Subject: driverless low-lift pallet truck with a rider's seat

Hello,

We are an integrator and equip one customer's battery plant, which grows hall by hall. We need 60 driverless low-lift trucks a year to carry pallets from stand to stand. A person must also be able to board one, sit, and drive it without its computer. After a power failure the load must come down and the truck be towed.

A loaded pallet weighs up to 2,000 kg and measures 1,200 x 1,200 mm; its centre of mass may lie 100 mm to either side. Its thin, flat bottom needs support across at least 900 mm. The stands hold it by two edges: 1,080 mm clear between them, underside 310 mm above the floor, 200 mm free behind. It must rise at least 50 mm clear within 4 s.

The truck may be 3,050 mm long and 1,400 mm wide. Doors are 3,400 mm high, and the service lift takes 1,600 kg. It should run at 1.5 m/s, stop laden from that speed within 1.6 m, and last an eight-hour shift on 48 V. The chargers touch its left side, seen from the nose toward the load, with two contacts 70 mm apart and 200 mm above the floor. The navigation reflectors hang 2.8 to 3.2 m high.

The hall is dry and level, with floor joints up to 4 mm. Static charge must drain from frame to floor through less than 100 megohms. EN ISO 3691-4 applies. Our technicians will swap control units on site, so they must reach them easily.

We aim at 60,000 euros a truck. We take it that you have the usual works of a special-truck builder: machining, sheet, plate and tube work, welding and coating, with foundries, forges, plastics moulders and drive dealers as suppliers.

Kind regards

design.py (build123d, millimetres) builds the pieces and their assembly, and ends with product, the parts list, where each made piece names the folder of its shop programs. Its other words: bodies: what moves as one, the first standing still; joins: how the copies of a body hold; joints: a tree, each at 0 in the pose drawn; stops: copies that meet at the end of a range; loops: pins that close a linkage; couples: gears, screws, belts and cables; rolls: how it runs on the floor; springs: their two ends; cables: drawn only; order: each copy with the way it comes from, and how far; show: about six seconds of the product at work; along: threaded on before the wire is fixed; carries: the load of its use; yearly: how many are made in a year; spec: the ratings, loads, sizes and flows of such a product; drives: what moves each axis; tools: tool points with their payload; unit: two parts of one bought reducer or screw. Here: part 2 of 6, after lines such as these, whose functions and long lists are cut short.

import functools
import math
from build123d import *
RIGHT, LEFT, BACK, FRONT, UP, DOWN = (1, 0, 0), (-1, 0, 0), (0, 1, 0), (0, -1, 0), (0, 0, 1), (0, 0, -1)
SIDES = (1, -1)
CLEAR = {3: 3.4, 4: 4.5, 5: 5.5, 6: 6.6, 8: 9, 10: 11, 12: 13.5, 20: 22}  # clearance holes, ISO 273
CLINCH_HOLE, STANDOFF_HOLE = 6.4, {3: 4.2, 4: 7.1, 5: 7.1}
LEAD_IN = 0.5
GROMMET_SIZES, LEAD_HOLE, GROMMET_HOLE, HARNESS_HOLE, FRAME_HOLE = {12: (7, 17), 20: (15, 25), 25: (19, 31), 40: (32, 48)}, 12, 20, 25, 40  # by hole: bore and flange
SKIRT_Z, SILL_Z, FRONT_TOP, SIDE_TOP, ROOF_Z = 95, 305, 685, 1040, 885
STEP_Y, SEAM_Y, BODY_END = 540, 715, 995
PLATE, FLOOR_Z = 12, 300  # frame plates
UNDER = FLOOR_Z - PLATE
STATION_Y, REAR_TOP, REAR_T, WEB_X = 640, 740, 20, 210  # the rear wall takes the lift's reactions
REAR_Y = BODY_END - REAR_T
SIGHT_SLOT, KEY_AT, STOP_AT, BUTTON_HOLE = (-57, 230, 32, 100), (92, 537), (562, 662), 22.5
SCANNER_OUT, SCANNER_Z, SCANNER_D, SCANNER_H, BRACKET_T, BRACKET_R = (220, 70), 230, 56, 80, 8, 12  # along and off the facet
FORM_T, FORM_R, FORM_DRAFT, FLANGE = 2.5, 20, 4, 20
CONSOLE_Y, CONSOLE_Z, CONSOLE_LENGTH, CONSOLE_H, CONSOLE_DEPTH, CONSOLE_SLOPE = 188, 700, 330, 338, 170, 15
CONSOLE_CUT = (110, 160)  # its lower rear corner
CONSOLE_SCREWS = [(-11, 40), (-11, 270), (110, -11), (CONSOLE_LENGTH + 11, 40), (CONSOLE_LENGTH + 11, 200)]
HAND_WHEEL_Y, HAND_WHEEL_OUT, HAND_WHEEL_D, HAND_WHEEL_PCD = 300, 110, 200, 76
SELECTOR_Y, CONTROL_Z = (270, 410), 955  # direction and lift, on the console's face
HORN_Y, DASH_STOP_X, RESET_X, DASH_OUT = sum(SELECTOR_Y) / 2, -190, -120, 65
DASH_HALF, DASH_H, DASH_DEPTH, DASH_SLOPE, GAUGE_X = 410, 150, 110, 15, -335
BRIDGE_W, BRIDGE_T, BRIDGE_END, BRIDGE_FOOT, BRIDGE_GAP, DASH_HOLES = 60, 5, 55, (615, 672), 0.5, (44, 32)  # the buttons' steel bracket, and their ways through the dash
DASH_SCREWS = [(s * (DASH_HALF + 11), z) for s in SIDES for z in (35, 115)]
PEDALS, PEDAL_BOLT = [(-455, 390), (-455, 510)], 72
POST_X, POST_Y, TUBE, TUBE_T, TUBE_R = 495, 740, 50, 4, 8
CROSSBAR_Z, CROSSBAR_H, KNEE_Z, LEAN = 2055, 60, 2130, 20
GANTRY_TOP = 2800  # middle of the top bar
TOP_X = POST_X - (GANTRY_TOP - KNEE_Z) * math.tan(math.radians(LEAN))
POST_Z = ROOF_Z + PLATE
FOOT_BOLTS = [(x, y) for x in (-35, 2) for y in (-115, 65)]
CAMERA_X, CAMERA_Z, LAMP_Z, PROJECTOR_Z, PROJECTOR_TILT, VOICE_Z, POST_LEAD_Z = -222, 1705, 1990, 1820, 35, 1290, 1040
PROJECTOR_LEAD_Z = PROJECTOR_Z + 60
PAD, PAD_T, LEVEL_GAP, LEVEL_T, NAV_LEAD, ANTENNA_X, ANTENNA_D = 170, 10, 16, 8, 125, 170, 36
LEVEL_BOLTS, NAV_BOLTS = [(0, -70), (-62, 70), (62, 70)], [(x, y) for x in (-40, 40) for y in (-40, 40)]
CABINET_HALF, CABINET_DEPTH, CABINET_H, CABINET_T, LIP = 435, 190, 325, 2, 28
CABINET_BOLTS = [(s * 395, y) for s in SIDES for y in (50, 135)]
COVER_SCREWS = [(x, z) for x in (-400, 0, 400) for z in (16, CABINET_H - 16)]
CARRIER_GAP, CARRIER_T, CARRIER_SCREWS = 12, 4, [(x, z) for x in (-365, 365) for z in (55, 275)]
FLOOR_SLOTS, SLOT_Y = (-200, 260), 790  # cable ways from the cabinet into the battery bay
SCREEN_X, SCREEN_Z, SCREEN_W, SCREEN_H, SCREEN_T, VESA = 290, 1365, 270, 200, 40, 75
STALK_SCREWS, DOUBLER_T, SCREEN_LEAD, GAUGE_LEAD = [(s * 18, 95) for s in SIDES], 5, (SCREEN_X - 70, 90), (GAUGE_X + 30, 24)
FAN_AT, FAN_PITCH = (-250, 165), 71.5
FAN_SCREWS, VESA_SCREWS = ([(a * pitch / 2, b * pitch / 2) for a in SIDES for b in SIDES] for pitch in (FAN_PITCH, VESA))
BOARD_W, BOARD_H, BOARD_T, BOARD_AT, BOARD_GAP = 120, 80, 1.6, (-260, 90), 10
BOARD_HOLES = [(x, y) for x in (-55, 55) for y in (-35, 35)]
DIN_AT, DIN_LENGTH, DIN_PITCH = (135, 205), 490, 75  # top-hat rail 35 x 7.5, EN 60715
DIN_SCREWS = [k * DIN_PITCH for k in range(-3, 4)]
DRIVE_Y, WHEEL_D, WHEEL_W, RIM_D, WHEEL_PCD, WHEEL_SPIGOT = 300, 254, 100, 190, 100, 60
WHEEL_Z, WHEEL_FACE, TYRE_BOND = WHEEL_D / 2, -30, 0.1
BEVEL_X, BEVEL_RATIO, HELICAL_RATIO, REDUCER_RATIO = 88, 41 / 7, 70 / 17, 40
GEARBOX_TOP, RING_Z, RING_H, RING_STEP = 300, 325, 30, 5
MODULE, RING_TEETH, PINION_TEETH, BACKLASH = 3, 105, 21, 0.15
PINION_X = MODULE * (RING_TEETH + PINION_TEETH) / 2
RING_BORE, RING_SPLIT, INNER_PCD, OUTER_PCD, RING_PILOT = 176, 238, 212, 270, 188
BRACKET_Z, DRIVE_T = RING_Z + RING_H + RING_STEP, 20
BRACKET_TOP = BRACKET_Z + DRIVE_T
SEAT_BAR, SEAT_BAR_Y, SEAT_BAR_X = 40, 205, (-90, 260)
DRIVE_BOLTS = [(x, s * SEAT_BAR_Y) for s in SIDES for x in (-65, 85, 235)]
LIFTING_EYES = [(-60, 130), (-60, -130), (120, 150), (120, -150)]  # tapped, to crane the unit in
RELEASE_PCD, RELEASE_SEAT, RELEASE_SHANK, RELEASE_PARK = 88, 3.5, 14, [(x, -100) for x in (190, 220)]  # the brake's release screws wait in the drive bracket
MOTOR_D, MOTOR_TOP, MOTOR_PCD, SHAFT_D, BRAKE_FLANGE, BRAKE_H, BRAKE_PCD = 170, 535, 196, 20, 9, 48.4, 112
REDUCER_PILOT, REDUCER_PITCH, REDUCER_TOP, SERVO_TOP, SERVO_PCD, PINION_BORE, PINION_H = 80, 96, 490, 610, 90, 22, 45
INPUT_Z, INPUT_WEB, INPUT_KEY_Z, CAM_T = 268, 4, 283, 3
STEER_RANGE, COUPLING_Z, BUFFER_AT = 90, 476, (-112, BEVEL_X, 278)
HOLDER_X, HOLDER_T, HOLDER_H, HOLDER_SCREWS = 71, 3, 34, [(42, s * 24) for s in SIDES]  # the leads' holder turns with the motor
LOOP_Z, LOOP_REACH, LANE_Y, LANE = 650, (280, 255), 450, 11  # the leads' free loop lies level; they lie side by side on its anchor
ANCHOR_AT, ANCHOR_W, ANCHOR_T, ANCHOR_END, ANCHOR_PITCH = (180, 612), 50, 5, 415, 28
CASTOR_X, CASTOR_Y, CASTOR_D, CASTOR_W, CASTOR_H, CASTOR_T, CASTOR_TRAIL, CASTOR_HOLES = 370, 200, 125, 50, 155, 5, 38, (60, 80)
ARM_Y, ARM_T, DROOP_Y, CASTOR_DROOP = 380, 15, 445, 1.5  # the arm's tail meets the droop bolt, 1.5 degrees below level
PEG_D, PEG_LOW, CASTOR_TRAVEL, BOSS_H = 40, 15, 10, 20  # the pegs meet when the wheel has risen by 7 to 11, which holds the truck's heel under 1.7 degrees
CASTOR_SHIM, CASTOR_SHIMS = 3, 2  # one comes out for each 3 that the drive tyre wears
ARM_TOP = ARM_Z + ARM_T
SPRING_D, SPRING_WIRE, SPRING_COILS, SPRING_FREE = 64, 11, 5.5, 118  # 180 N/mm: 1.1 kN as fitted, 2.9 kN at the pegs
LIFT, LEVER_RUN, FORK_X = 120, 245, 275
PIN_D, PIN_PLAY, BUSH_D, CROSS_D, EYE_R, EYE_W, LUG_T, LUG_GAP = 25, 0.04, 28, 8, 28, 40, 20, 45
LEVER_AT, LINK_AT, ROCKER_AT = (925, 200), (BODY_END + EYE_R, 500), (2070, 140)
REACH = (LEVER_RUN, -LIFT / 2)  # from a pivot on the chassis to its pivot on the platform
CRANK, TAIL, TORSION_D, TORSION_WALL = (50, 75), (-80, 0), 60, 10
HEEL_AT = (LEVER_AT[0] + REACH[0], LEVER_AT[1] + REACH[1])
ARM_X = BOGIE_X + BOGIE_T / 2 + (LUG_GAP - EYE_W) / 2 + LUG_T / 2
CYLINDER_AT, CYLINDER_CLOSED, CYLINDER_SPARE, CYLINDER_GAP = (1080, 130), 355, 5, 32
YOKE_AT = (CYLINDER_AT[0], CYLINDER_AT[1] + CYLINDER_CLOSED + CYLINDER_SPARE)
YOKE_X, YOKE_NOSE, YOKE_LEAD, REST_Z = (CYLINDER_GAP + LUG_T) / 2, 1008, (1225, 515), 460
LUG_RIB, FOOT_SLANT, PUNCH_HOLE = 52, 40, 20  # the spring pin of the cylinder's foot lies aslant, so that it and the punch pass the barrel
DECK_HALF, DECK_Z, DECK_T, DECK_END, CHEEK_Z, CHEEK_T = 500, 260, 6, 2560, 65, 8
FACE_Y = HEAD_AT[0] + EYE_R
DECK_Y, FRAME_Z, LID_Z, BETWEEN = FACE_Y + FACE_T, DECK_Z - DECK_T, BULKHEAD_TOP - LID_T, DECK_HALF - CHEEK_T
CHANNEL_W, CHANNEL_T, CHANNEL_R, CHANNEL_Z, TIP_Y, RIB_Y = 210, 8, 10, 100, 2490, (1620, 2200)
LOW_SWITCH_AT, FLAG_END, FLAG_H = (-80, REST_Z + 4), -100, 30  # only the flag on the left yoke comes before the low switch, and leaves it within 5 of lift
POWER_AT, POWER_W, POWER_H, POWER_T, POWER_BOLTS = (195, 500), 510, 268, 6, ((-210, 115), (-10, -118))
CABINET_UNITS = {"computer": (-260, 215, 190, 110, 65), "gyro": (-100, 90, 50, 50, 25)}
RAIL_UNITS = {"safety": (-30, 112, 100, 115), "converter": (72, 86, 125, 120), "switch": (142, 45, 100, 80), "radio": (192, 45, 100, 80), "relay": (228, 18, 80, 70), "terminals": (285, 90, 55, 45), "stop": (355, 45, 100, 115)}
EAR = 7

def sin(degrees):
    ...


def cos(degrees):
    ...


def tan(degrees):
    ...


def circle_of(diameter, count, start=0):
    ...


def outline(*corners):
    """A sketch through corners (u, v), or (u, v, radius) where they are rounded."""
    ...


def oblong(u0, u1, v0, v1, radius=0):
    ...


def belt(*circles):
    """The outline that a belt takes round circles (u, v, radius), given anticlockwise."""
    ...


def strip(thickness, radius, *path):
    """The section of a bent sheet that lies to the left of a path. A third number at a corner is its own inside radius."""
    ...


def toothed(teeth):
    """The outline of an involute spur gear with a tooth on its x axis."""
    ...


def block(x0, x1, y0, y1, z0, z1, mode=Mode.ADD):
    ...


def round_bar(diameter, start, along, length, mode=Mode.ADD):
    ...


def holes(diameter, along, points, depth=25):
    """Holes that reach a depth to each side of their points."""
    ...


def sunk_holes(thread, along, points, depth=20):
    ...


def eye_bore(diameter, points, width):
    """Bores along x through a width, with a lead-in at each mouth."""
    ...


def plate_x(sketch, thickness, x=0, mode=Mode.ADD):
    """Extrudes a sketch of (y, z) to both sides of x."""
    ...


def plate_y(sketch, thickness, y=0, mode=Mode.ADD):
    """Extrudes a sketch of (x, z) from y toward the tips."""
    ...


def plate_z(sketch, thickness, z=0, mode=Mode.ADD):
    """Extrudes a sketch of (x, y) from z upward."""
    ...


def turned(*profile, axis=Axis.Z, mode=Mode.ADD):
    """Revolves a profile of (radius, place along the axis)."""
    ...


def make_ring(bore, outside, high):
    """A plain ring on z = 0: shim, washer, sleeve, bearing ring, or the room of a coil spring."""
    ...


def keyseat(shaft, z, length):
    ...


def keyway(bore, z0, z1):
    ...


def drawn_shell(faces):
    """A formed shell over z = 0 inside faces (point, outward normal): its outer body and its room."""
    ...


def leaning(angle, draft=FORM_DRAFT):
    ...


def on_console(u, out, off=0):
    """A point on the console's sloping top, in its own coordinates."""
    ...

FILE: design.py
HAND_WHEEL_SCREWS = circle_of(HAND_WHEEL_PCD, 3, 60)


def console_shell():
    cut = math.degrees(math.atan2(-CONSOLE_CUT[0], CONSOLE_CUT[1]))
    return drawn_shell([((0, 0, 0), leaning(180)), ((0, 0, 0), leaning(-90)), ((CONSOLE_LENGTH, CONSOLE_CUT[1], 0), leaning(cut)), ((CONSOLE_LENGTH, 0, 0), leaning(0)),
                        ((0, CONSOLE_H, 0), leaning(90, CONSOLE_SLOPE)), ((0, 0, CONSOLE_DEPTH), UP)])


def make_console():
    top, u = leaning(90, CONSOLE_SLOPE), HAND_WHEEL_Y - CONSOLE_Y
    outer, room = console_shell()
    with BuildPart() as console:
        block(-FLANGE, CONSOLE_LENGTH + FLANGE, -FLANGE, CONSOLE_H, 0, FORM_T)
        add(outer)
        add(room, mode=Mode.SUBTRACT)
        holes(CLEAR[5], UP, [(*screw, 0) for screw in CONSOLE_SCREWS], 5)
        holes(11, top, [on_console(u + x, HAND_WHEEL_OUT - y) for x, y in HAND_WHEEL_SCREWS], 5)  # sleeves here take the screws' load
        holes(14, top, [on_console(u, HAND_WHEEL_OUT)], 5)
        holes(BUTTON_HOLE, UP, [(y - CONSOLE_Y, CONTROL_Z - CONSOLE_Z, CONSOLE_DEPTH) for y in (*SELECTOR_Y, HORN_Y)], 5)
        holes(20, leaning(0), [(CONSOLE_LENGTH - 85 * tan(FORM_DRAFT), 240, 85)], 5)
    return console.part


def make_wheel_bracket():
    """Carries the hand wheel under the console's top, which is its z = 0."""
    wall = HAND_WHEEL_OUT - FORM_T * tan(CONSOLE_SLOPE)
    with BuildPart() as bracket:
        plate_x(strip(BRACKET_T, BRACKET_R, (wall - 80 * sin(CONSOLE_SLOPE), -80 * cos(CONSOLE_SLOPE)), (wall, 0), (-48, 0)), 100)
        holes(5, UP, [(*point, 0) for point in HAND_WHEEL_SCREWS], 10)
        holes(14, UP, [(0, 0, 0)], 10)
    return bracket.part


def make_hand_wheel_sensor():
    with BuildPart() as sensor:
        turned((0, 0), (45, 0), (45, 5), (30, 5), (30, 42, 4), (8.05, 42), (8.05, 15), (0, 15))
        holes(CLEAR[5], UP, [(*screw, 0) for screw in HAND_WHEEL_SCREWS], 6)
    return sensor.part


def make_hand_wheel():
    r = HAND_WHEEL_D / 2 - 13
    with BuildPart() as wheel:
        turned((0, 15), (8, 15), (8, 44), (28, 44), (31, 72, 8), (0, 72))
        turned((r - 13, 58, 12), (r + 13, 58, 12), (r + 13, 86, 12), (r - 13, 86, 12))  # rim
        for x, y in circle_of(2, 3, 20):
            round_bar(14, (15 * x, 15 * y, 56), (x * (r - 15), y * (r - 15), 16), r - 15)
        turned((0, 76), (7, 76), (7, 90), (21, 98, 4), (21, 124, 14), (0, 124), axis=Axis((-r, 0, 0), UP))  # spinner knob
    return wheel.part


def on_dash(x):
    return (x, DASH_H - DASH_OUT * sin(DASH_SLOPE), DASH_OUT * cos(DASH_SLOPE))


def dash_shell():
    return drawn_shell([((-DASH_HALF, 0, 0), leaning(180)), ((DASH_HALF, 0, 0), leaning(0)), ((0, DASH_H, 0), leaning(90, DASH_SLOPE)), ((0, 0, DASH_DEPTH), UP)])


def make_dash():
    top = leaning(90, DASH_SLOPE)
    outer, room = dash_shell()
    with BuildPart() as dash:
        block(-DASH_HALF - FLANGE, DASH_HALF + FLANGE, 0, DASH_H, 0, FORM_T)
        add(outer)
        add(room, mode=Mode.SUBTRACT)
        split(bisect_by=Plane.XZ.offset(-2), keep=Keep.BOTTOM)  # open toward the roof
        holes(CLEAR[5], UP, [(*screw, 0) for screw in DASH_SCREWS], 5)
        holes(CLEAR[4], top, [on_dash(GAUGE_X + s * 28) for s in SIDES], 5)
        holes(12, top, [on_dash(GAUGE_X)], 5)
        for x, hole in zip((DASH_STOP_X, RESET_X), DASH_HOLES):
            holes(hole, top, [on_dash(x)], 5)
    return dash.part


def make_button_bracket():
    """Stands on the roof, over the station wall, and carries the stop and reset buttons just under the dash. The stop button's seat is its origin."""
    pitch, half = RESET_X - DASH_STOP_X, BRIDGE_W / 2
    front, back = (tuple(Plane(DASH_STOP).to_local_coords(Vector(0, y, ROOF_Z)))[1:] for y in BRIDGE_FOOT)
    with BuildPart() as bracket:
        plate_y(strip(BRIDGE_T, BRIDGE_T, (pitch + BRIDGE_END, -DASH_H), (pitch + BRIDGE_END, 0), (-BRIDGE_END, 0), (-BRIDGE_END, -DASH_H)), 2 * DASH_DEPTH, -DASH_DEPTH)
        plate_x(outline((half, 0), (-half, 0), (-half, -4 * BRIDGE_T), front, back, (half, -4 * BRIDGE_T)), 2 * DASH_HALF, mode=Mode.INTERSECT)
        holes(BUTTON_HOLE, UP, [(0, 0, 0), (pitch, 0, 0)])
    return bracket.part


def make_battery_gauge():
    with BuildPart() as gauge:
        plate_x(outline((-25, 0), (25, 0), (25, 55, 5), (5, 55, 8), (-25, 10, 3)), 85)
        holes(4, UP, [(s * 28, 0, 0) for s in SIDES], 9)
    return gauge.part


def make_pedal():
    with BuildPart() as pedal:
        plate_z(oblong(-PEDAL_BOLT - 10, PEDAL_BOLT + 10, -42, 42, 6), 4)
        plate_y(outline((-58, 4), (58, 4), (58, 16, 4), (-58, 62, 6)), 76, -38)
        holes(CLEAR[6], UP, [(s * PEDAL_BOLT, 0, 0) for s in SIDES], 6)
    return pedal.part


def make_stop_button():
    """Seats on z = 0; its sealed contact block ends in an M12 plug."""
    with BuildPart() as button:
        turned((0, -55), (6, -55), (6, -42), (10.5, -42), (10.5, -16), (11, -16), (11, 0), (14.75, 0), (14.75, 11, 1.2), (9, 11), (9, 20), (20, 20, 1.5), (20, 39, 9), (0, 39))
    return button.part


def panel_device():
    """Bezel, threaded neck and contact block, for a hole of 22.5; seats on z = 0."""
    turned((0, -45), (10.5, -45), (10.5, -16), (11, -16), (11, 0), (15, 0), (15, 9, 2), (0, 9))


def make_key_switch():
    with BuildPart() as switch:
        panel_device()
        plate_x(oblong(-12, 12, 8, 36, 6), 3)
    return switch.part


def make_selector_switch():
    with BuildPart() as switch:
        panel_device()
        plate_x(outline((-13, 8), (13, 8), (13, 24, 4), (-13, 24, 4)), 7)
    return switch.part


def make_push_button():
    with BuildPart() as button:
        panel_device()
        turned((0, 9), (11, 9), (11, 12, 1.5), (0, 12))
    return button.part


# Gantry: a welded frame of square tube on two bolted feet

def box_tube(length, start=0.0, end=0.0, high=TUBE):
    """Tube along z from 0, its ends mitred about y."""
    with BuildPart() as tube:
        plate_z(oblong(-TUBE / 2, TUBE / 2, -high / 2, high / 2, TUBE_R), length + 2 * TUBE, -TUBE)
        plate_z(oblong(TUBE_T - TUBE / 2, TUBE / 2 - TUBE_T, TUBE_T - high / 2, high / 2 - TUBE_T, TUBE_R - TUBE_T), length + 2 * TUBE, -TUBE, Mode.SUBTRACT)
        split(bisect_by=Plane((0, 0, 0), z_dir=(-sin(start), 0, cos(start))), keep=Keep.TOP)
        split(bisect_by=Plane((0, 0, length), z_dir=(-sin(end), 0, cos(end))), keep=Keep.BOTTOM)
    return tube.part


STRUT_LENGTH, CROSSBAR_LENGTH, CAMERA_LENGTH = (GANTRY_TOP - KNEE_Z) / cos(LEAN), 2 * POST_X - TUBE, CROSSBAR_Z - CROSSBAR_H / 2 - CAMERA_Z


def make_post():
    """Its outer face is +x."""
    outer, inner = (lambda z, x=x: (x, 0, z - POST_Z) for x in (TUBE / 2, -TUBE / 2))
    with BuildPart() as post:
        add(box_tube(KNEE_Z - POST_Z, end=LEAN / 2))
        holes(HARNESS_HOLE, RIGHT, [inner(POST_LEAD_Z), inner(CROSSBAR_Z)], 5)
        holes(LEAD_HOLE, RIGHT, [outer(LAMP_Z), outer(PROJECTOR_LEAD_Z), inner(VOICE_Z)], 5)
        holes(4, RIGHT, [outer(LAMP_Z + s * 29) for s in SIDES] + [outer(PROJECTOR_Z + s * 15) for s in SIDES] + [inner(VOICE_Z + s * 52) for s in SIDES], 5)
    return post.part


def make_strut():
    return box_tube(STRUT_LENGTH, -LEAN / 2, (90 - LEAN) / 2)


def make_top_bar():
    with BuildPart() as bar:
        add(box_tube(2 * TOP_X, (LEAN - 90) / 2, (90 - LEAN) / 2))
        holes(HARNESS_HOLE, RIGHT, [(TUBE / 2, 0, TOP_X - NAV_LEAD), (-TUBE / 2, 0, TOP_X - ANTENNA_X)], 5)
        holes(4, RIGHT, [(-TUBE / 2, 0, TOP_X - ANTENNA_X + s * (ANTENNA_D / 2 + EAR)) for s in SIDES], 5)
    return bar.part


def make_crossbar():
    with BuildPart() as bar:
        add(box_tube(CROSSBAR_LENGTH, high=CROSSBAR_H))
        holes(TUBE - 2 * TUBE_R - 2, BACK, [(0, -CROSSBAR_H / 2, CROSSBAR_LENGTH / 2 + CAMERA_X)], 5)
    return bar.part


def make_camera_post():
    with BuildPart() as post:
        add(box_tube(CAMERA_LENGTH))
        holes(4, BACK, [(0, TUBE / 2, 70 + s * 42) for s in SIDES], 5)
        holes(12, BACK, [(0, TUBE / 2, 70)], 5)
    return post.part


def make_tube_plug():
    """Its ribs are drawn as the tube bends them."""
    inner = TUBE / 2 - TUBE_T
    with BuildPart() as plug:
        plate_z(oblong(-TUBE / 2, TUBE / 2, -TUBE / 2, TUBE / 2, TUBE_R), 5, -5)
        plate_z(oblong(1.2 - inner, inner - 1.2, 1.2 - inner, inner - 1.2, TUBE_R - TUBE_T - 1.2), 17)
        for z in (3, 7, 11, 15):
            plate_z(oblong(-inner, inner, -inner, inner, TUBE_R - TUBE_T), 1, z)
        plate_z(oblong(3 - inner, inner - 3, 3 - inner, inner - 3, 1), 17, mode=Mode.SUBTRACT)
    return plug.part


def make_post_foot():
    with BuildPart() as foot:
        plate_z(oblong(-55, 45, -140, 95, 6), PLATE)
        holes(CLEAR[10], UP, [(*bolt, 0) for bolt in FOOT_BOLTS])
    return foot.part


def make_post_gusset():
    with BuildPart() as gusset:
        plate_x(outline((-135, 0), (90, 0), (50, 310, 200), (20, 505, 10), (-55, 505, 20), (-110, 300, 200)), CHEEK_T)
    return gusset.part


def make_scanner_pad():
    with BuildPart() as pad:
        plate_z(oblong(-PAD / 2, PAD / 2, -PAD / 2, PAD / 2, 15), PAD_T)
        holes(8, UP, [(*bolt, 0) for bolt in LEVEL_BOLTS])
    return pad.part


def make_levelling_plate():
    with BuildPart() as plate:
        plate_z(oblong(-PAD / 2, PAD / 2, -PAD / 2, PAD / 2, 15), LEVEL_T)
        holes(CLEAR[8], UP, [(*bolt, 0) for bolt in LEVEL_BOLTS])
        holes(CLEAR[6], UP, [(*bolt, 0) for bolt in NAV_BOLTS])
    return plate.part


def make_navigation_scanner():
    with BuildPart() as scanner:
        plate_z(oblong(-58, 58, -56, 56, 12), 130)
        turned((0, 130), (52, 130), (52, 142), (44, 142), (50, 205), (53, 205), (53, 222, 6), (0, 222))
        round_bar(14, (58, 0, 50), RIGHT, 12)
        holes(6, UP, [(*bolt, 0) for bolt in NAV_BOLTS], 12)
    return scanner.part


def ears(wide, high, thread=4, thick=3):
    """The base plate of a unit, with a screw hole above the case and one below."""
    plate_z(oblong(-wide / 2, wide / 2, -high / 2 - 2 * EAR, high / 2 + 2 * EAR, 4), thick)
    holes(CLEAR[thread], UP, [(0, s * (high / 2 + EAR), 0) for s in SIDES], thick + 1)


def make_camera():
    with BuildPart() as camera:
        ears(36, 70)
        plate_z(oblong(-18, 18, -35, 35, 8), 27, 3)
        holes(14, UP, [(0, y, 30) for y in (-20, 0, 20)], 1.5)
    return camera.part


def make_signal_lamp():
    with BuildPart() as lamp:
        ears(38, 44)
        turned((0, 3), (19, 3), (19, 20), (17, 20), (15, 58, 12), (0, 58))
    return lamp.part


def make_antenna():
    with BuildPart() as antenna:
        ears(ANTENNA_D, ANTENNA_D)
        turned((0, 3), (ANTENNA_D / 2, 3), (ANTENNA_D / 2, 14), (13, 22), (11, 88, 8), (0, 88))
    return antenna.part


def make_voice_unit():
    with BuildPart() as unit:
        ears(76, 90)
        plate_z(oblong(-38, 38, -45, 45, 10), 42, 3)
        for y in range(-30, 31, 10):
            block(-26, 26, y - 2, y + 2, 42, 45, Mode.SUBTRACT)
    return unit.part


def make_projector_bracket():
    """Seats on x = 0; the projector clamps to its arm."""
    with BuildPart() as bracket:
        plate_z(strip(3, 4, (0, 18), (0, -24), (75, -24)), 50, -25)
        holes(CLEAR[4], RIGHT, [(0, 0, s * 15) for s in SIDES], 4)
        holes(CLEAR[6], BACK, [(55, -24, 0)], 4)
    return bracket.part


def make_line_projector():
    """Shines along -z, and tilts about y."""
    with BuildPart() as projector:
        plate_z(oblong(-21, 21, -21, 21, 8), 80, -45)
        holes(30, UP, [(0, 0, -45)], 3)
        holes(6, BACK, [(0, -21, 0)], 12)
    return projector.part


# Control cabinet: its origin is the middle of the lower front edge.

CABINET_END_LEADS = [(POST_Y - SEAM_Y, POST_LEAD_Z - ROOF_Z), (100, 55)]


def make_cabinet_shell():
    deep, high = CABINET_DEPTH, CABINET_H
    with BuildPart() as shell:
        plate_x(strip(CABINET_T, 2, (deep, high - LIP), (deep, high), (0, high), (0, 0), (deep, 0), (deep, LIP)), 2 * CABINET_HALF)
        holes(CLEAR[8], UP, [(*bolt, 0) for bolt in CABINET_BOLTS], 5)
        holes(CLINCH_HOLE, BACK, [(x, deep, z) for x, z in COVER_SCREWS] + [(x, 0, z) for x, z in DASH_SCREWS], 5)
        holes(CLEAR[5], UP, [(SCREEN_X + x, y, high) for x, y in STALK_SCREWS], 5)
        holes(STANDOFF_HOLE[5], BACK, [(x, 0, z) for x, z in CARRIER_SCREWS], 5)
        holes(HARNESS_HOLE, UP, [(*SCREEN_LEAD, high)], 5)
        holes(HARNESS_HOLE, BACK, [(GAUGE_LEAD[0], 0, GAUGE_LEAD[1])], 5)
        for x in FLOOR_SLOTS:
            plate_z(oblong(x - 50, x + 50, SLOT_Y - SEAM_Y - 25, SLOT_Y - SEAM_Y + 25, 15), 5, mode=Mode.SUBTRACT)
    return shell.part


def make_cabinet_end():
    with BuildPart() as end:
        plate_x(oblong(CABINET_T, CABINET_DEPTH - CABINET_T, CABINET_T, CABINET_H - CABINET_T, 2), CABINET_T)
        holes(HARNESS_HOLE, RIGHT, [(0, *lead) for lead in CABINET_END_LEADS])
    return end.part


def make_stalk_doubler():  # under the screen's stalk
    with BuildPart() as doubler:
        plate_z(oblong(-50, 50, 10, CABINET_DEPTH - 20, 5), DOUBLER_T)
        holes(5, UP, [(*screw, 0) for screw in STALK_SCREWS])
    return doubler.part


def make_cabinet_cover():
    with BuildPart() as cover:
        plate_y(oblong(-CABINET_HALF, CABINET_HALF, 3, CABINET_H - 3, 5), CABINET_T)
        holes(CLEAR[5], BACK, [(x, 0, z) for x, z in COVER_SCREWS])
        holes(CLEAR[4], BACK, [(FAN_AT[0] + x, 0, FAN_AT[1] + z) for x, z in FAN_SCREWS])
        for x, half, rows in ((FAN_AT[0], 28, 7), (250, 60, 9)):
            for k in range(rows):
                z = FAN_AT[1] + 10 * (k - rows // 2)
                plate_y(oblong(x - half, x + half, z - 3, z + 3, 3), CABINET_T, mode=Mode.SUBTRACT)
    return cover.part


def make_fan():
    with BuildPart() as fan:
        plate_z(oblong(-40, 40, -40, 40, 4), 25)
        turned((17, 0), (38, 0), (38, 25), (17, 25), mode=Mode.SUBTRACT)
        with Locations((0, 0, 12.5)), PolarLocations(27, 7):
            Box(24, 1.5, 22, rotation=(40, 0, 0))
        holes(4, UP, [(*screw, 0) for screw in FAN_SCREWS], 30)
    return fan.part


def ear_screws(units):
    return [(x, z + s * (high / 2 + EAR)) for x, z, _, high, _ in units.values() for s in SIDES]


def make_carrier_panel():
    with BuildPart() as panel:
        plate_y(oblong(-380, 380, 33, CABINET_H - 33, 5), CARRIER_T)
        holes(CLEAR[5], BACK, [(x, 0, z) for x, z in CARRIER_SCREWS])
        holes(4, BACK, [(x, 0, z) for x, z in ear_screws(CABINET_UNITS)] + [(DIN_AT[0] + x, 0, DIN_AT[1]) for x in DIN_SCREWS])
        holes(STANDOFF_HOLE[3], BACK, [(BOARD_AT[0] + x, 0, BOARD_AT[1] + z) for x, z in BOARD_HOLES])
    return panel.part


def make_io_board():
    with BuildPart() as board:
        plate_z(oblong(-BOARD_W / 2, BOARD_W / 2, -BOARD_H / 2, BOARD_H / 2, 3), BOARD_T)
        holes(3.2, UP, [(*hole, 0) for hole in BOARD_HOLES])
    return board.part


def make_din_rail():
    with BuildPart() as rail:
        plate_x(strip(1, 0.5, (-17.5, 6.5), (-13.5, 6.5), (-13.5, 0), (13.5, 0), (13.5, 6.5), (17.5, 6.5)), DIN_LENGTH)
        holes(CLEAR[4], UP, [(x, 0, 0) for x in DIN_SCREWS], 2)
    return rail.part


def make_rail_unit(name):
    """A module that clips to the rail, with a row of terminals at each end of its face."""
    _, wide, high, deep = RAIL_UNITS[name]
    with BuildPart() as unit:
        plate_x(outline((-high / 2, 4), (high / 2, 4), (high / 2, deep - 14), (high / 2 - 14, deep - 14), (high / 2 - 14, deep, 2), (14 - high / 2, deep, 2), (14 - high / 2, deep - 14), (-high / 2, deep - 14)), wide)
        plate_x(outline((-16, 0), (16, 0), (16, 6.5), (17.5, 6.5), (17.5, 7.5), (-17.5, 7.5), (-17.5, 6.5), (-16, 6.5)), wide, mode=Mode.SUBTRACT)
        count = int(wide // 9)
        holes(5, UP, [(9 * (k - (count - 1) / 2), s * (high / 2 - 7), deep - 14) for k in range(count) for s in SIDES], 3)
    return unit.part


COMPUTER_SOCKETS = {name: 22 * (k - 2) for k, name in enumerate(("drive CAN", "board CAN", "sensor CAN", "Ethernet", "supply"))}


def make_computer():
    _, _, wide, high, deep = CABINET_UNITS["computer"]
    with BuildPart() as computer:
        ears(wide, high)
        block(-wide / 2, wide / 2, -high / 2, high / 2, 3, deep)
        for y in range(-45, 46, 10):
            block(-wide / 2, wide / 2, y - 3, y + 3, deep - 14, deep, Mode.SUBTRACT)  # fins
        for y in COMPUTER_SOCKETS.values():
            block(-wide / 2, 3 - wide / 2, y - 8, y + 8, 18, 32, Mode.SUBTRACT)  # sockets
    return computer.part


def make_inertial_sensor():
    _, _, wide, high, deep = CABINET_UNITS["gyro"]
    with BuildPart() as sensor:
        ears(wide, high)
        plate_z(oblong(-wide / 2, wide / 2, -high / 2, high / 2, 5), deep - 3, 3)
        round_bar(12, (0, 0, deep), UP, 8)
    return sensor.part


def make_screen_stalk():
    middle = SCREEN_Z - ROOF_Z - CABINET_H
    with BuildPart() as stalk:
        plate_x(strip(5, 6, (0, middle + 50), (0, 0), (65, 0)), 100)
        plate_y(outline((-30, 0), (30, 0), (30, middle - 70, 10), (50, middle - 50, 10), (50, middle + 50, 8), (-50, middle + 50, 8), (-50, middle - 50, 10), (-30, middle - 70, 10)), 65, mode=Mode.INTERSECT)
        holes(CLEAR[4], BACK, [(x, 0, middle + z) for x, z in VESA_SCREWS])  # VESA 75
        holes(CLEAR[5], UP, [(x, y - SCREEN_T - 5, 0) for x, y in STALK_SCREWS], 6)
    return stalk.part


def make_screen():
    """Its back lies on z = 0."""
    with BuildPart() as screen:
        plate_z(oblong(-SCREEN_W / 2, SCREEN_W / 2, -SCREEN_H / 2, SCREEN_H / 2, 10), SCREEN_T)
        plate_z(oblong(-112, 88, -75, 70), 2, SCREEN_T - 2, Mode.SUBTRACT)
        for y in (-55, -20, 15, 50):
            round_bar(16, (111, y, SCREEN_T), UP, 2)  # keys
        holes(4, UP, [(*screw, 0) for screw in VESA_SCREWS], 10)
    return screen.part


def make_screen_glass():
    with BuildPart() as glass:
        plate_z(oblong(-110.5, 86.5, -73.5, 68.5), 1.5, SCREEN_T - 2)
    return glass.part


# Drive and steering unit. Its pieces stand about the steering axis at their heights

WHEEL_AXIS = Axis((0, 0, WHEEL_Z), RIGHT)
WHEEL_BOLTS, MOTOR_BOLTS, BRAKE_BOLTS = circle_of(WHEEL_PCD, 4, 45), circle_of(MOTOR_PCD, 6, 30), circle_of(BRAKE_PCD, 3, 60)
OUTER_BOLTS, INNER_BOLTS, SERVO_BOLTS = circle_of(OUTER_PCD, 8, 22.5), circle_of(INNER_PCD, 8, 22.5), circle_of(SERVO_PCD, 4, 45)
REDUCER_BOLTS = [(a * REDUCER_PITCH / 2, b * REDUCER_PITCH / 2) for a in SIDES for b in SIDES]
CAM_SCREWS, ENCODER_SCREWS = [(OUTER_PCD / 2 * cos(a), OUTER_PCD / 2 * sin(a)) for a in (135, 225)], [(0, s * 38) for s in SIDES]
BRAKE_Z, RELEASE_HOLES = MOTOR_TOP + BRAKE_FLANGE, circle_of(RELEASE_PCD, 2, 120)
BRAKE_TOP, MOTOR_STUDS, COLLAR_Z = BRAKE_Z + BRAKE_H, [(75 * cos(a), 75 * sin(a)) for a in (22, 0, -22)], 41


def make_wheel_hub():
    """Along z, with the face that seats on the wheel shaft at z = 0."""
    rim, outer, inner = RIM_D / 2, -WHEEL_W / 2 - WHEEL_FACE, WHEEL_W / 2 - WHEEL_FACE
    with BuildPart() as hub:
        turned((WHEEL_SPIGOT / 2, -12), (rim - 20, -12), (rim - 12, outer), (rim - 1, outer), (rim, outer + 1), (rim, inner - 1), (rim - 1, inner), (rim - 9, inner), (rim - 12, 8), (rim - 20, 0), (WHEEL_SPIGOT / 2 + 1, 0), (WHEEL_SPIGOT / 2, -1))
        holes(CLEAR[12], UP, [(*bolt, 0) for bolt in WHEEL_BOLTS])
    return hub.part


def make_drive_tyre():
    bore = RIM_D + TYRE_BOND
    with BuildPart() as tyre:
        turned((bore / 2, -WHEEL_W / 2), (WHEEL_D / 2 - 20, -WHEEL_W / 2), (WHEEL_D / 2, 4 - WHEEL_W / 2, 6), (WHEEL_D / 2, WHEEL_W / 2 - 4, 6), (WHEEL_D / 2 - 20, WHEEL_W / 2), (bore / 2, WHEEL_W / 2))
    return tyre.part


def make_gearbox_housing():
    with BuildPart() as housing:
        turned((0, -14), (48, -14), (62, 56, 6), (95, 56, 8), (95, 128, 8), (55, 146, 10), (0, 146), axis=WHEEL_AXIS)
        round_bar(70, (BEVEL_X, 0, 200), UP, 62)
        plate_z(belt((0, 0, 45), (BEVEL_X, 0, 80)), 32, 260)
        turned((0, GEARBOX_TOP - 10), (148, GEARBOX_TOP - 10), (148, RING_Z), (RING_SPLIT / 2 + 1, RING_Z), (RING_SPLIT / 2 + 1, GEARBOX_TOP), (0, GEARBOX_TOP))
        turned((0, -14), (36, -14), (36, 2), (40, 2), (40, 22), (35, 22), (35, 66), (85, 66), (85, 120), (40, 120), (40, 140), (0, 140), axis=WHEEL_AXIS, mode=Mode.SUBTRACT)  # oil room and seats
        round_bar(47, (BEVEL_X, 0, 200), UP, 70, Mode.SUBTRACT)
        plate_z(belt((0, 0, 30), (BEVEL_X, 0, 74)), 26, 266, Mode.SUBTRACT)
        round_bar(60, (0, 0, 280), UP, 30, Mode.SUBTRACT)
        holes(8, UP, [(*bolt, GEARBOX_TOP) for bolt in MOTOR_BOLTS], 10)
        holes(10, UP, [(*bolt, RING_Z) for bolt in OUTER_BOLTS], 24)
    return housing.part


def make_wheel_shaft():
    """With the crown wheel of the bevel pair."""
    face, spigot = WHEEL_FACE, WHEEL_SPIGOT / 2 - 0.02
    with BuildPart() as shaft:
        turned((0, face - 10), (spigot - 1, face - 10), (spigot, face - 9), (spigot, face), (64, face), (64, face + 15), (25, face + 15), (25, 2), (20, 2), (20, 104), (55, 104), (55, 99.5), (78, 103.5), (78, 116), (24, 116), (24, 120), (20, 120), (20, 139), (0, 139), axis=WHEEL_AXIS)
        holes(12, RIGHT, [(face, y, WHEEL_Z + z) for y, z in WHEEL_BOLTS], 16)
    return shaft.part


def make_bevel_shaft():
    """With the bevel pinion below and the helical wheel on top."""
    with BuildPart() as shaft:
        turned((0, WHEEL_Z + 55), (11, WHEEL_Z + 55), (15, WHEEL_Z + 78), (15, 215), (12.5, 215), (12.5, 258), (16, 258), (16, 268), (70.5, 268), (70.5, 290), (0, 290))
    return shaft.part


def make_input_pinion():
    """A screw draws its web against the end of the motor's shaft."""
    r, seat = SHAFT_D / 2 + 0.01, INPUT_Z + INPUT_WEB
    with BuildPart() as pinion:
        turned((0, INPUT_Z), (17, INPUT_Z), (17, 290), (r, 290), (r, seat), (0, seat))
        keyway(SHAFT_D, seat, 290)
        sunk_holes(6, DOWN, [(0, 0, INPUT_Z)])
    return pinion.part


@functools.cache
def make_taper_ring(bore, outside, wide, cup):
    """The cup of a taper roller bearing, or its cone with the rollers."""
    low, high = (bore + 0.6 * (outside - bore)) / 2, (bore + 0.82 * (outside - bore)) / 2
    with BuildPart() as ring:
        if cup:
            turned((low, 0), (outside / 2, 0), (outside / 2, wide), (high, wide))
        else:
            turned((bore / 2, 0), (low - 0.05, 0), (high - 0.05, wide), (bore / 2, wide))
    return ring.part


def make_motor_case():
    r = MOTOR_D / 2
    with BuildPart() as case:
        turned((12, GEARBOX_TOP - 5), (29.98, GEARBOX_TOP - 5), (29.98, GEARBOX_TOP), (110, GEARBOX_TOP), (110, GEARBOX_TOP + 12), (r, GEARBOX_TOP + 12), (r, MOTOR_TOP, 6), (12, MOTOR_TOP), (12, 524), (23.5, 524), (23.5, 510), (r - 8, 510), (r - 8, 324), (23.5, 324), (23.5, 310), (12, 310))
        for stud in MOTOR_STUDS:  # U, V and W on insulators
            turned((0, MOTOR_TOP - 4), (8, MOTOR_TOP - 4), (8, MOTOR_TOP + 6), (4, MOTOR_TOP + 6), (4, MOTOR_TOP + 20), (0, MOTOR_TOP + 20), axis=Axis((*stud, 0), UP))
        holes(CLEAR[8], UP, [(*bolt, GEARBOX_TOP) for bolt in MOTOR_BOLTS], 13)
        holes(6, UP, [(*bolt, MOTOR_TOP) for bolt in BRAKE_BOLTS], 16)
    return case.part


def make_motor_stator():
    with BuildPart() as stator:
        turned((48, 352), (54, 352), (54, 330, 6), (71, 330, 6), (71, 352), (77, 352), (77, 482), (71, 482), (71, 504, 6), (54, 504, 6), (54, 482), (48, 482))
    return stator.part


def make_motor_rotor():
    r = SHAFT_D / 2
    with BuildPart() as rotor:
        turned((0, INPUT_Z + INPUT_WEB), (r - LEAD_IN, INPUT_Z + INPUT_WEB), (r, INPUT_Z + INPUT_WEB + LEAD_IN), (r, 324), (13, 324), (13, 352), (47.5, 352), (47.5, 482), (13, 482), (13, 510), (r, 510), (r, BRAKE_Z + 22), (6, BRAKE_Z + 22), (6, BRAKE_TOP + COLLAR_Z + 4), (0, BRAKE_TOP + COLLAR_Z + 4))
        holes(6, UP, [(0, 0, INPUT_Z + INPUT_WEB)], 16)
        keyseat(SHAFT_D, INPUT_KEY_Z, 18)
        keyseat(SHAFT_D, BRAKE_Z + 11, 18)
    return rotor.part


def make_brake_flange():
    """The steel face that the disc runs on."""
    with BuildPart() as flange:
        turned((22, 0), (64, 0), (64, BRAKE_FLANGE), (22, BRAKE_FLANGE))
        holes(6.4, UP, [(*bolt, 0) for bolt in BRAKE_BOLTS])
    return flange.part

def make_brake_body():
    """Coil body and armature plate, on three sleeves. Two screws, put through the body into the armature, draw it off the disc without power."""
    with BuildPart() as brake:
        turned((22, 9.2), (64, 9.2), (64, 16), (62, 16), (62, 17), (64, 17), (64, BRAKE_H, 2), (22, BRAKE_H))
        for bolt in BRAKE_BOLTS:
            round_bar(10, (*bolt, 0), UP, 10)
        holes(6.4, UP, [(*bolt, 0) for bolt in BRAKE_BOLTS], 60)
        holes(4, UP, [(*screw, BRAKE_H) for screw in ENCODER_SCREWS + HOLDER_SCREWS], 10)
        with Locations(*[(*hole, BRAKE_H) for hole in RELEASE_HOLES]):
            CounterBoreHole(CLEAR[5] / 2, 5, RELEASE_SEAT, BRAKE_H - 16)
        holes(5, UP, [(*hole, 16) for hole in RELEASE_HOLES], 8)
    return brake.part


def make_brake_disc():
    with BuildPart() as disc:
        turned((SHAFT_D / 2, 0.1), (49, 0.1), (49, 9.1), (17, 9.1), (17, 21), (SHAFT_D / 2, 21))
        keyway(SHAFT_D, 0, 22)
    return disc.part


def make_encoder_case():
    with BuildPart() as case:
        plate_z(oblong(-9, 9, -45, 45, 8), 2)  # torque arm
        turned((0, 0), (29, 0), (29, 36, 3), (0, 36))
        round_bar(12, (25, 0, 20), RIGHT, 14)
        Hole(10.05)
        holes(CLEAR[4], UP, [(*screw, 0) for screw in ENCODER_SCREWS], 3)
    return case.part


def make_encoder_hub():
    with BuildPart() as hub:
        turned((6, 0), (10, 0), (10, COLLAR_Z - 4.5), (12, COLLAR_Z - 4.5), (12, COLLAR_Z + 4.5), (6, COLLAR_Z + 4.5))
        round_bar(4, (0, 0, COLLAR_Z), LEFT, 13, Mode.SUBTRACT)
    return hub.part


def make_lead_holder():
    """Stands on the brake; the motor's leads are tied to its upright, so that no pull reaches their studs and plugs."""
    with BuildPart() as holder:
        plate_y(strip(HOLDER_T, 3, (32, 0), (HOLDER_X, 0), (HOLDER_X, HOLDER_H)), 68, -34)
        holes(CLEAR[4], UP, [(*screw, 0) for screw in HOLDER_SCREWS], 4)
        holes(6, RIGHT, [(HOLDER_X, y, HOLDER_H - 12) for y in (-27.5, -16.5, -5.5, 5.5, 16.5, 27.5)], 4)  # for ties
    return holder.part


def make_lead_anchor():
    """Reaches forward from the power panel, which is its y = 0, and holds the other end of the loop."""
    top, reach = LOOP_Z - 5 - ANCHOR_AT[1], STATION_Y - POWER_T
    with BuildPart() as anchor:
        plate_x(strip(ANCHOR_T, 5, (0, -12), (0, top), (ANCHOR_END - reach, top)), ANCHOR_W)
        holes(CLEAR[5], BACK, [(s * ANCHOR_PITCH / 2, 0, 0) for s in SIDES], 5)
        holes(6, UP, [(s * 15, LANE_Y + k * LANE - reach, top) for s in SIDES for k in (-2.5, -0.5, 2.5)], 5)  # for ties
    return anchor.part


def make_slewing_outer_ring():
    with BuildPart() as ring:
        plate_z(toothed(RING_TEETH), RING_H)
        r = RING_SPLIT / 2
        turned((0, 0), (r + 0.05, 0), (r + 0.05, 12.45), (r + 5.05, 17.45), (r + 0.05, 22.45), (r + 0.05, RING_H), (0, RING_H), mode=Mode.SUBTRACT)  # raceway
        with Locations(*[(*bolt, RING_H) for bolt in OUTER_BOLTS]):
            CounterBoreHole(CLEAR[10] / 2, 8.75, 11)
        holes(4, UP, [(*screw, RING_H) for screw in CAM_SCREWS], 10)
    return ring.part


def make_slewing_inner_ring():
    """With its balls."""
    r, top = RING_SPLIT / 2, RING_H + RING_STEP
    with BuildPart() as ring:
        turned((RING_BORE / 2, RING_STEP), (r, RING_STEP), (r, 12.45), (r + 5, 17.45), (r, 22.45), (r, top), (RING_PILOT / 2 - 0.03, top), (RING_PILOT / 2 - 0.03, top + 3), (RING_PILOT / 2 - 1, top + 4), (RING_BORE / 2, top + 4))
        holes(10, UP, [(*bolt, top) for bolt in INNER_BOLTS], 22)
    return ring.part


def make_steering_cam():
    with BuildPart() as cam:
        with BuildSketch():
            Circle(149)
            Circle(RING_SPLIT / 2 + 3, mode=Mode.SUBTRACT)
            with Locations((-112, 0)):
                Rectangle(200, 400, mode=Mode.INTERSECT)
        extrude(amount=CAM_T)
        sunk_holes(4, UP, [(*screw, CAM_T) for screw in CAM_SCREWS])
    return cam.part


def make_safety_switch():
    with BuildPart() as switch:
        turned((0, 0), (6, 0), (6, 45), (5, 45), (5, 58), (0, 58))
    return switch.part


def make_drive_bracket():
    (x0, x1), y = SEAT_BAR_X, SEAT_BAR_Y + SEAT_BAR / 2
    with BuildPart() as bracket:
        plate_z(outline((x0, -y, 10), (x1, -y, 10), (x1, y, 10), (x0, y, 10), (x0, 150, 20), (-135, 80, 40), (-135, -80, 40), (x0, -150, 20)), DRIVE_T)
        holes(RING_PILOT, UP, [(0, 0, 0)])
        holes(REDUCER_PILOT, UP, [(PINION_X, 0, 0)])
        holes(CLEAR[12], UP, [(*bolt, 0) for bolt in DRIVE_BOLTS])
        holes(CLEAR[10], UP, [(*bolt, 0) for bolt in INNER_BOLTS])
        holes(8, UP, [(PINION_X + x, y, 0) for x, y in REDUCER_BOLTS] + [(*eye, 0) for eye in LIFTING_EYES])
        holes(12, UP, [(0, s * OUTER_PCD / 2, 0) for s in SIDES])
        holes(5, UP, [(*screw, 0) for screw in RELEASE_PARK])
        holes(CLEAR[5], UP, [(*screw, DRIVE_T) for screw in RELEASE_PARK], RELEASE_SHANK)  # for the release screws' plain shanks
    return bracket.part


def make_steering_pinion():
    r = PINION_BORE / 2
    with BuildPart() as pinion:
        plate_z(toothed(PINION_TEETH), RING_H)
        turned((0, RING_H), (20, RING_H), (20, PINION_H - 1), (19, PINION_H), (0, PINION_H))
        turned((0, 0), (r + LEAD_IN, 0), (r, LEAD_IN), (r, PINION_H - LEAD_IN), (r + LEAD_IN, PINION_H), (0, PINION_H), mode=Mode.SUBTRACT)
        keyway(PINION_BORE, 0, PINION_H)
    return pinion.part


def make_pinion_washer():
    return make_ring(8.4, 30, 3)


def make_reducer_housing():
    with BuildPart() as housing:
        plate_z(oblong(-58, 58, -58, 58, 8), 12, BRACKET_TOP)
        turned((0, BRACKET_TOP - 4), (REDUCER_PILOT / 2 - 0.02, BRACKET_TOP - 4), (REDUCER_PILOT / 2 - 0.02, BRACKET_TOP), (43, BRACKET_TOP), (43, REDUCER_TOP - 20), (0, REDUCER_TOP - 20))
        plate_z(oblong(-40, 40, -40, 40, 6), 20, REDUCER_TOP - 20)
        turned((0, BRACKET_TOP - 4), (15.05, BRACKET_TOP - 4), (15.05, 410), (35, 410), (35, 462), (14, 462), (14, REDUCER_TOP - 3), (35, REDUCER_TOP - 3), (35, REDUCER_TOP), (0, REDUCER_TOP), mode=Mode.SUBTRACT)
        holes(CLEAR[8], UP, [(*bolt, BRACKET_TOP) for bolt in REDUCER_BOLTS], 13)
        holes(6, UP, [(*bolt, REDUCER_TOP) for bolt in SERVO_BOLTS], 14)
        round_bar(8, (0, 0, COUPLING_Z), LEFT, 45, Mode.SUBTRACT)  # for the key of the set screw
    return housing.part


def make_reducer_output():
    """The output shaft with the planet carriers."""
    r, shoulder = PINION_BORE / 2 - 0.01, RING_Z + PINION_H
    with BuildPart() as output:
        turned((0, RING_Z + 1), (r - LEAD_IN, RING_Z + 1), (r, RING_Z + 1.5), (r, shoulder), (15, shoulder), (15, 410.1), (34, 410.1), (34, 461.9), (6.5, 461.9), (6.5, 440), (0, 440))
        keyseat(PINION_BORE, RING_Z + 22, 32)
        holes(8, UP, [(0, 0, RING_Z)], 22)
    return output.part


def make_reducer_input():
    """The sun gear, with the hub for the motor's shaft."""
    with BuildPart() as sun:
        turned((0, 441), (6, 441), (6, 463), (13.95, 463), (13.95, REDUCER_TOP - 4), (9.5, REDUCER_TOP - 4), (9.5, 466), (0, 466))
        keyway(19, 466, REDUCER_TOP)
        round_bar(4, (0, 0, COUPLING_Z), LEFT, 15, Mode.SUBTRACT)
    return sun.part


def make_servo_case():
    with BuildPart() as case:
        plate_z(oblong(-40, 40, -40, 40, 6), 10, REDUCER_TOP)
        plate_z(outline(*circle_of(2 * 38 / cos(22.5), 8, 22.5)), SERVO_TOP - REDUCER_TOP - 10, REDUCER_TOP + 10)
        round_bar(69.96, (0, 0, REDUCER_TOP - 2.5), UP, 2.5)
        block(36, 52, -14, 14, 570, 600)  # power socket
        turned((0, 480), (9.55, 480), (9.55, 510), (24, 510), (24, 595), (9.55, 595), (9.55, 605), (0, 605), mode=Mode.SUBTRACT)
        holes(CLEAR[6], UP, [(*bolt, REDUCER_TOP) for bolt in SERVO_BOLTS], 11)
    return case.part


def make_servo_rotor():
    with BuildPart() as rotor:
        turned((0, 466), (9.5, 466), (9.5, 510.1), (23.5, 510.1), (23.5, 594.9), (9.5, 594.9), (9.5, 604), (0, 604))
        keyseat(19, COUPLING_Z, 18)
    return rotor.part


def make_servo_encoder():
    with BuildPart() as encoder:
        turned((0, 0), (32, 0), (32, 28, 4), (0, 28))
        round_bar(12, (28, 0, 14), RIGHT, 16)
    return encoder.part


def make_buffer():
    with BuildPart() as buffer:
        turned((0, -18), (3, -18), (3, 0), (10, 0), (10, 15, 2), (0, 15))
    return buffer.part


# Castors on sprung arms

CASTOR_BOLTS = [(a * CASTOR_HOLES[0] / 2, b * CASTOR_HOLES[1] / 2) for a in SIDES for b in SIDES]


def make_castor_plate():
    with BuildPart() as plate:
        plate_z(oblong(-42.5, 42.5, -50, 50, 7.5), CASTOR_T, -CASTOR_T)
        turned((0, -CASTOR_T), (26, -CASTOR_T), (28, -11.4), (8, -11.4), (8, -22.1), (12, -22.1), (10, -26), (0, -26))  # ball race and king pin
        holes(CLEAR[8], UP, [(*bolt, 0) for bolt in CASTOR_BOLTS], CASTOR_T + 1)
    return plate.part


def make_castor_fork():
    axle, half = (-CASTOR_TRAIL, CASTOR_D / 2 - CASTOR_H), CASTOR_W / 2 + 2 + CASTOR_T
    with BuildPart() as fork:
        plate_y(strip(CASTOR_T, 5, (half, -120), (half, -17), (-half, -17), (-half, -120)), 200, -100)
        plate_x(belt((*axle, 15), (18, -27, 10), (-18, -27, 10)), 2 * half + 10, mode=Mode.INTERSECT)
        turned((0, -22), (22, -22), (28, -17), (28, -11.5), (0, -11.5))
        round_bar(16.2, (0, 0, -25), UP, 25, Mode.SUBTRACT)
        round_bar(12, (-half - 7, *axle), RIGHT, 2 * half + 14)
        for side in SIDES:  # axle bolt's head and nut
            plate_x(Pos(*axle) * outline(*circle_of(21, 6)), 7, side * (half + 3.5))
    return fork.part


def make_castor_wheel():
    r, half = CASTOR_D / 2, CASTOR_W / 2
    with BuildPart() as wheel:
        turned((6.1, -half - 1.8), (18, -half - 1.8), (18, -8), (r - 20, -8), (r - 15, -half), (r, -half, 6), (r, half, 6), (r - 15, half), (r - 20, 8), (18, 8), (18, half + 1.8), (6.1, half + 1.8), axis=Axis.X)
    return wheel.part


def make_castor_shim():
    with BuildPart() as shim:
        plate_z(oblong(-42.5, 42.5, -50, 50, 7.5), CASTOR_SHIM)
        holes(CLEAR[8], UP, [(*bolt, 0) for bolt in CASTOR_BOLTS])
    return shim.part


def make_castor_arm():
    tail, half = DROOP_Y - CASTOR_Y + 18, EYE_W / 2
    with BuildPart() as arm:
        plate_z(outline((-50, -60, 15), (50, -60, 15), (50, 70, 20), (half, 130, 20), (half, tail, 3), (-half, tail, 3), (-half, 130, 20), (-50, 70, 20)), ARM_T)
        holes(8, UP, [(*bolt, 0) for bolt in CASTOR_BOLTS])
    return arm.part


def make_castor_eye():
    with BuildPart() as eye:
        plate_x(outline((-EYE_R, ARM_TOP - LEVER_AT[1]), (EYE_R, ARM_TOP - LEVER_AT[1]), (EYE_R, EYE_R, EYE_R), (-EYE_R, EYE_R, EYE_R)), EYE_W)
        eye_bore(BUSH_D, [(0, 0)], EYE_W)
    return eye.part


def peg(length):
    with BuildPart() as bar:
        round_bar(PEG_D, (0, 0, 0), UP, length)
    return bar.part


def make_castor_spring():
    return make_ring(SPRING_D - 2 * SPRING_WIRE, SPRING_D, UNDER - ARM_TOP)


def make_droop_boss():
    return make_ring(12, PEG_D, BOSS_H)


def make_spring_seat():
    return peg(PEG_LOW)


def make_spring_guide():
    return peg(UNDER - ARM_TOP - PEG_LOW - CASTOR_TRAVEL)


# Lift linkage. Each piece has its origin on a pivot, which lies along x

FOOT_CROSS = (0, cos(FOOT_SLANT), sin(FOOT_SLANT))


def pivot_holes(point=(0, 0), across=UP, reach=EYE_R + 12):
    """A reamed hole for a pivot pin, and the hole across it for the spring pin."""
    holes(PIN_D, RIGHT, [(0, *point)], LUG_T)
    holes(CROSS_D, across, [(0, *point)], reach)


def make_hanger_lug():
    """Under the floor; at the levers it also butts against the rear wall."""
    top, reach = UNDER - LEVER_AT[1], REAR_Y - LEVER_AT[0]
    with BuildPart() as lug:
        plate_x(outline((-EYE_R, -EYE_R, EYE_R), (EYE_R, -EYE_R, EYE_R), (EYE_R, 20, 20), (reach, 45), (reach, top), (-reach, top), (-EYE_R, 30, 20)), LUG_T)
        pivot_holes(across=BACK)
    return lug.part


def make_link_lug():
    with BuildPart() as lug:
        plate_x(outline((-EYE_R, -EYE_R), (EYE_R, -EYE_R, EYE_R), (EYE_R, EYE_R, EYE_R), (-EYE_R, EYE_R)), LUG_T)
        pivot_holes()
    return lug.part


def make_heel_lug():
    reach = FACE_Y - HEEL_AT[0]
    with BuildPart() as lug:
        plate_x(outline((-EYE_R, -EYE_R, EYE_R), (25, -EYE_R, 30), (reach, -62), (reach, EYE_R - 6), (25, EYE_R, 30), (-EYE_R, EYE_R, EYE_R)), LUG_T)
        pivot_holes()
    return lug.part


def make_cylinder_lug():
    """A rib up the rear wall: its foot carries the cylinder, and the lowered yoke lies on its top."""
    reach, low, top, r = BODY_END - CYLINDER_AT[0], SKIRT_Z - CYLINDER_AT[1], REST_Z - CYLINDER_AT[1], 26
    with BuildPart() as lug:
        plate_x(outline((reach, low), (r, low, r), (r, r, r), (reach + LUG_RIB, r, 15), (reach + LUG_RIB, top, 5), (reach, top)), LUG_T)
        pivot_holes(across=FOOT_CROSS, reach=65)
    return lug.part


def make_yoke():
    nose, face, top, rest = YOKE_NOSE - YOKE_AT[0], FACE_Y - YOKE_AT[0], LID_Z - PLATE - YOKE_AT[1], REST_Z - YOKE_AT[1]
    with BuildPart() as yoke:
        plate_x(outline((nose, rest, 3), (45, rest, 15), (face - 25, -250), (face, -250), (face, top), (nose, top, 10)), LUG_T)
        holes(PIN_D, RIGHT, [(0, 0, 0)])
        holes(CROSS_D, UP, [(0, 0, 0)], top + 1)
        holes(25, RIGHT, [(0, YOKE_LEAD[0] - YOKE_AT[0], YOKE_LEAD[1] - YOKE_AT[1])])
    return yoke.part


def make_switch_flag():
    """Stands out from the left yoke's nose, 4 before the low switch."""
    with BuildPart() as flag:
        plate_y(outline((FLAG_END, 0, 3), (-YOKE_X - LUG_T / 2, 0), (-YOKE_X - LUG_T / 2, FLAG_H), (FLAG_END, FLAG_H, 3)), CHEEK_T)
    return flag.part


def make_lever():
    crank = (REACH[0] + CRANK[0], REACH[1] + CRANK[1])
    with BuildPart() as lever:
        plate_x(belt((*TAIL, 36), (*REACH, 34), (*crank, EYE_R)), EYE_W)
        eye_bore(BUSH_D, [(0, 0), REACH, crank], EYE_W)
        holes(TORSION_D - 2 * TORSION_WALL, RIGHT, [(0, *TAIL)])  # vents the tube
    return lever.part


def make_torsion_tube():
    return make_ring(TORSION_D - 2 * TORSION_WALL, TORSION_D, 2 * FORK_X - EYE_W)


def make_upper_link():
    length = math.hypot(*REACH)
    with BuildPart() as link:
        plate_x(oblong(-25, length + 25, -25, 25, 25), EYE_W)
        eye_bore(BUSH_D, [(0, 0), (length, 0)], EYE_W)
    return link.part


def pivot_pin(length):
    """Along z about its middle, 25 f7; the spring pin goes along y through its +z end. A handle screws into the other end, to set, turn and pull it."""
    r, half = (PIN_D - PIN_PLAY) / 2, length / 2
    with BuildPart() as pin:
        turned((0, -half), (r - 1, -half), (r, 1 - half), (r, half - 1), (r - 1, half), (0, half))
        holes(CROSS_D, BACK, [(0, 0, half - LUG_T / 2)])
        holes(10, UP, [(0, 0, -half)], 20)
    return pin.part


def make_link_pin():
    return pivot_pin(LUG_GAP + 2 * LUG_T)


def make_cylinder_pin():
    return pivot_pin(CYLINDER_GAP + 2 * LUG_T)


def make_rocker_pin():
    return pivot_pin(CHANNEL_W + 2 * LUG_T)


def make_bogie_pin():
    return pivot_pin(2 * ARM_X + LUG_T)
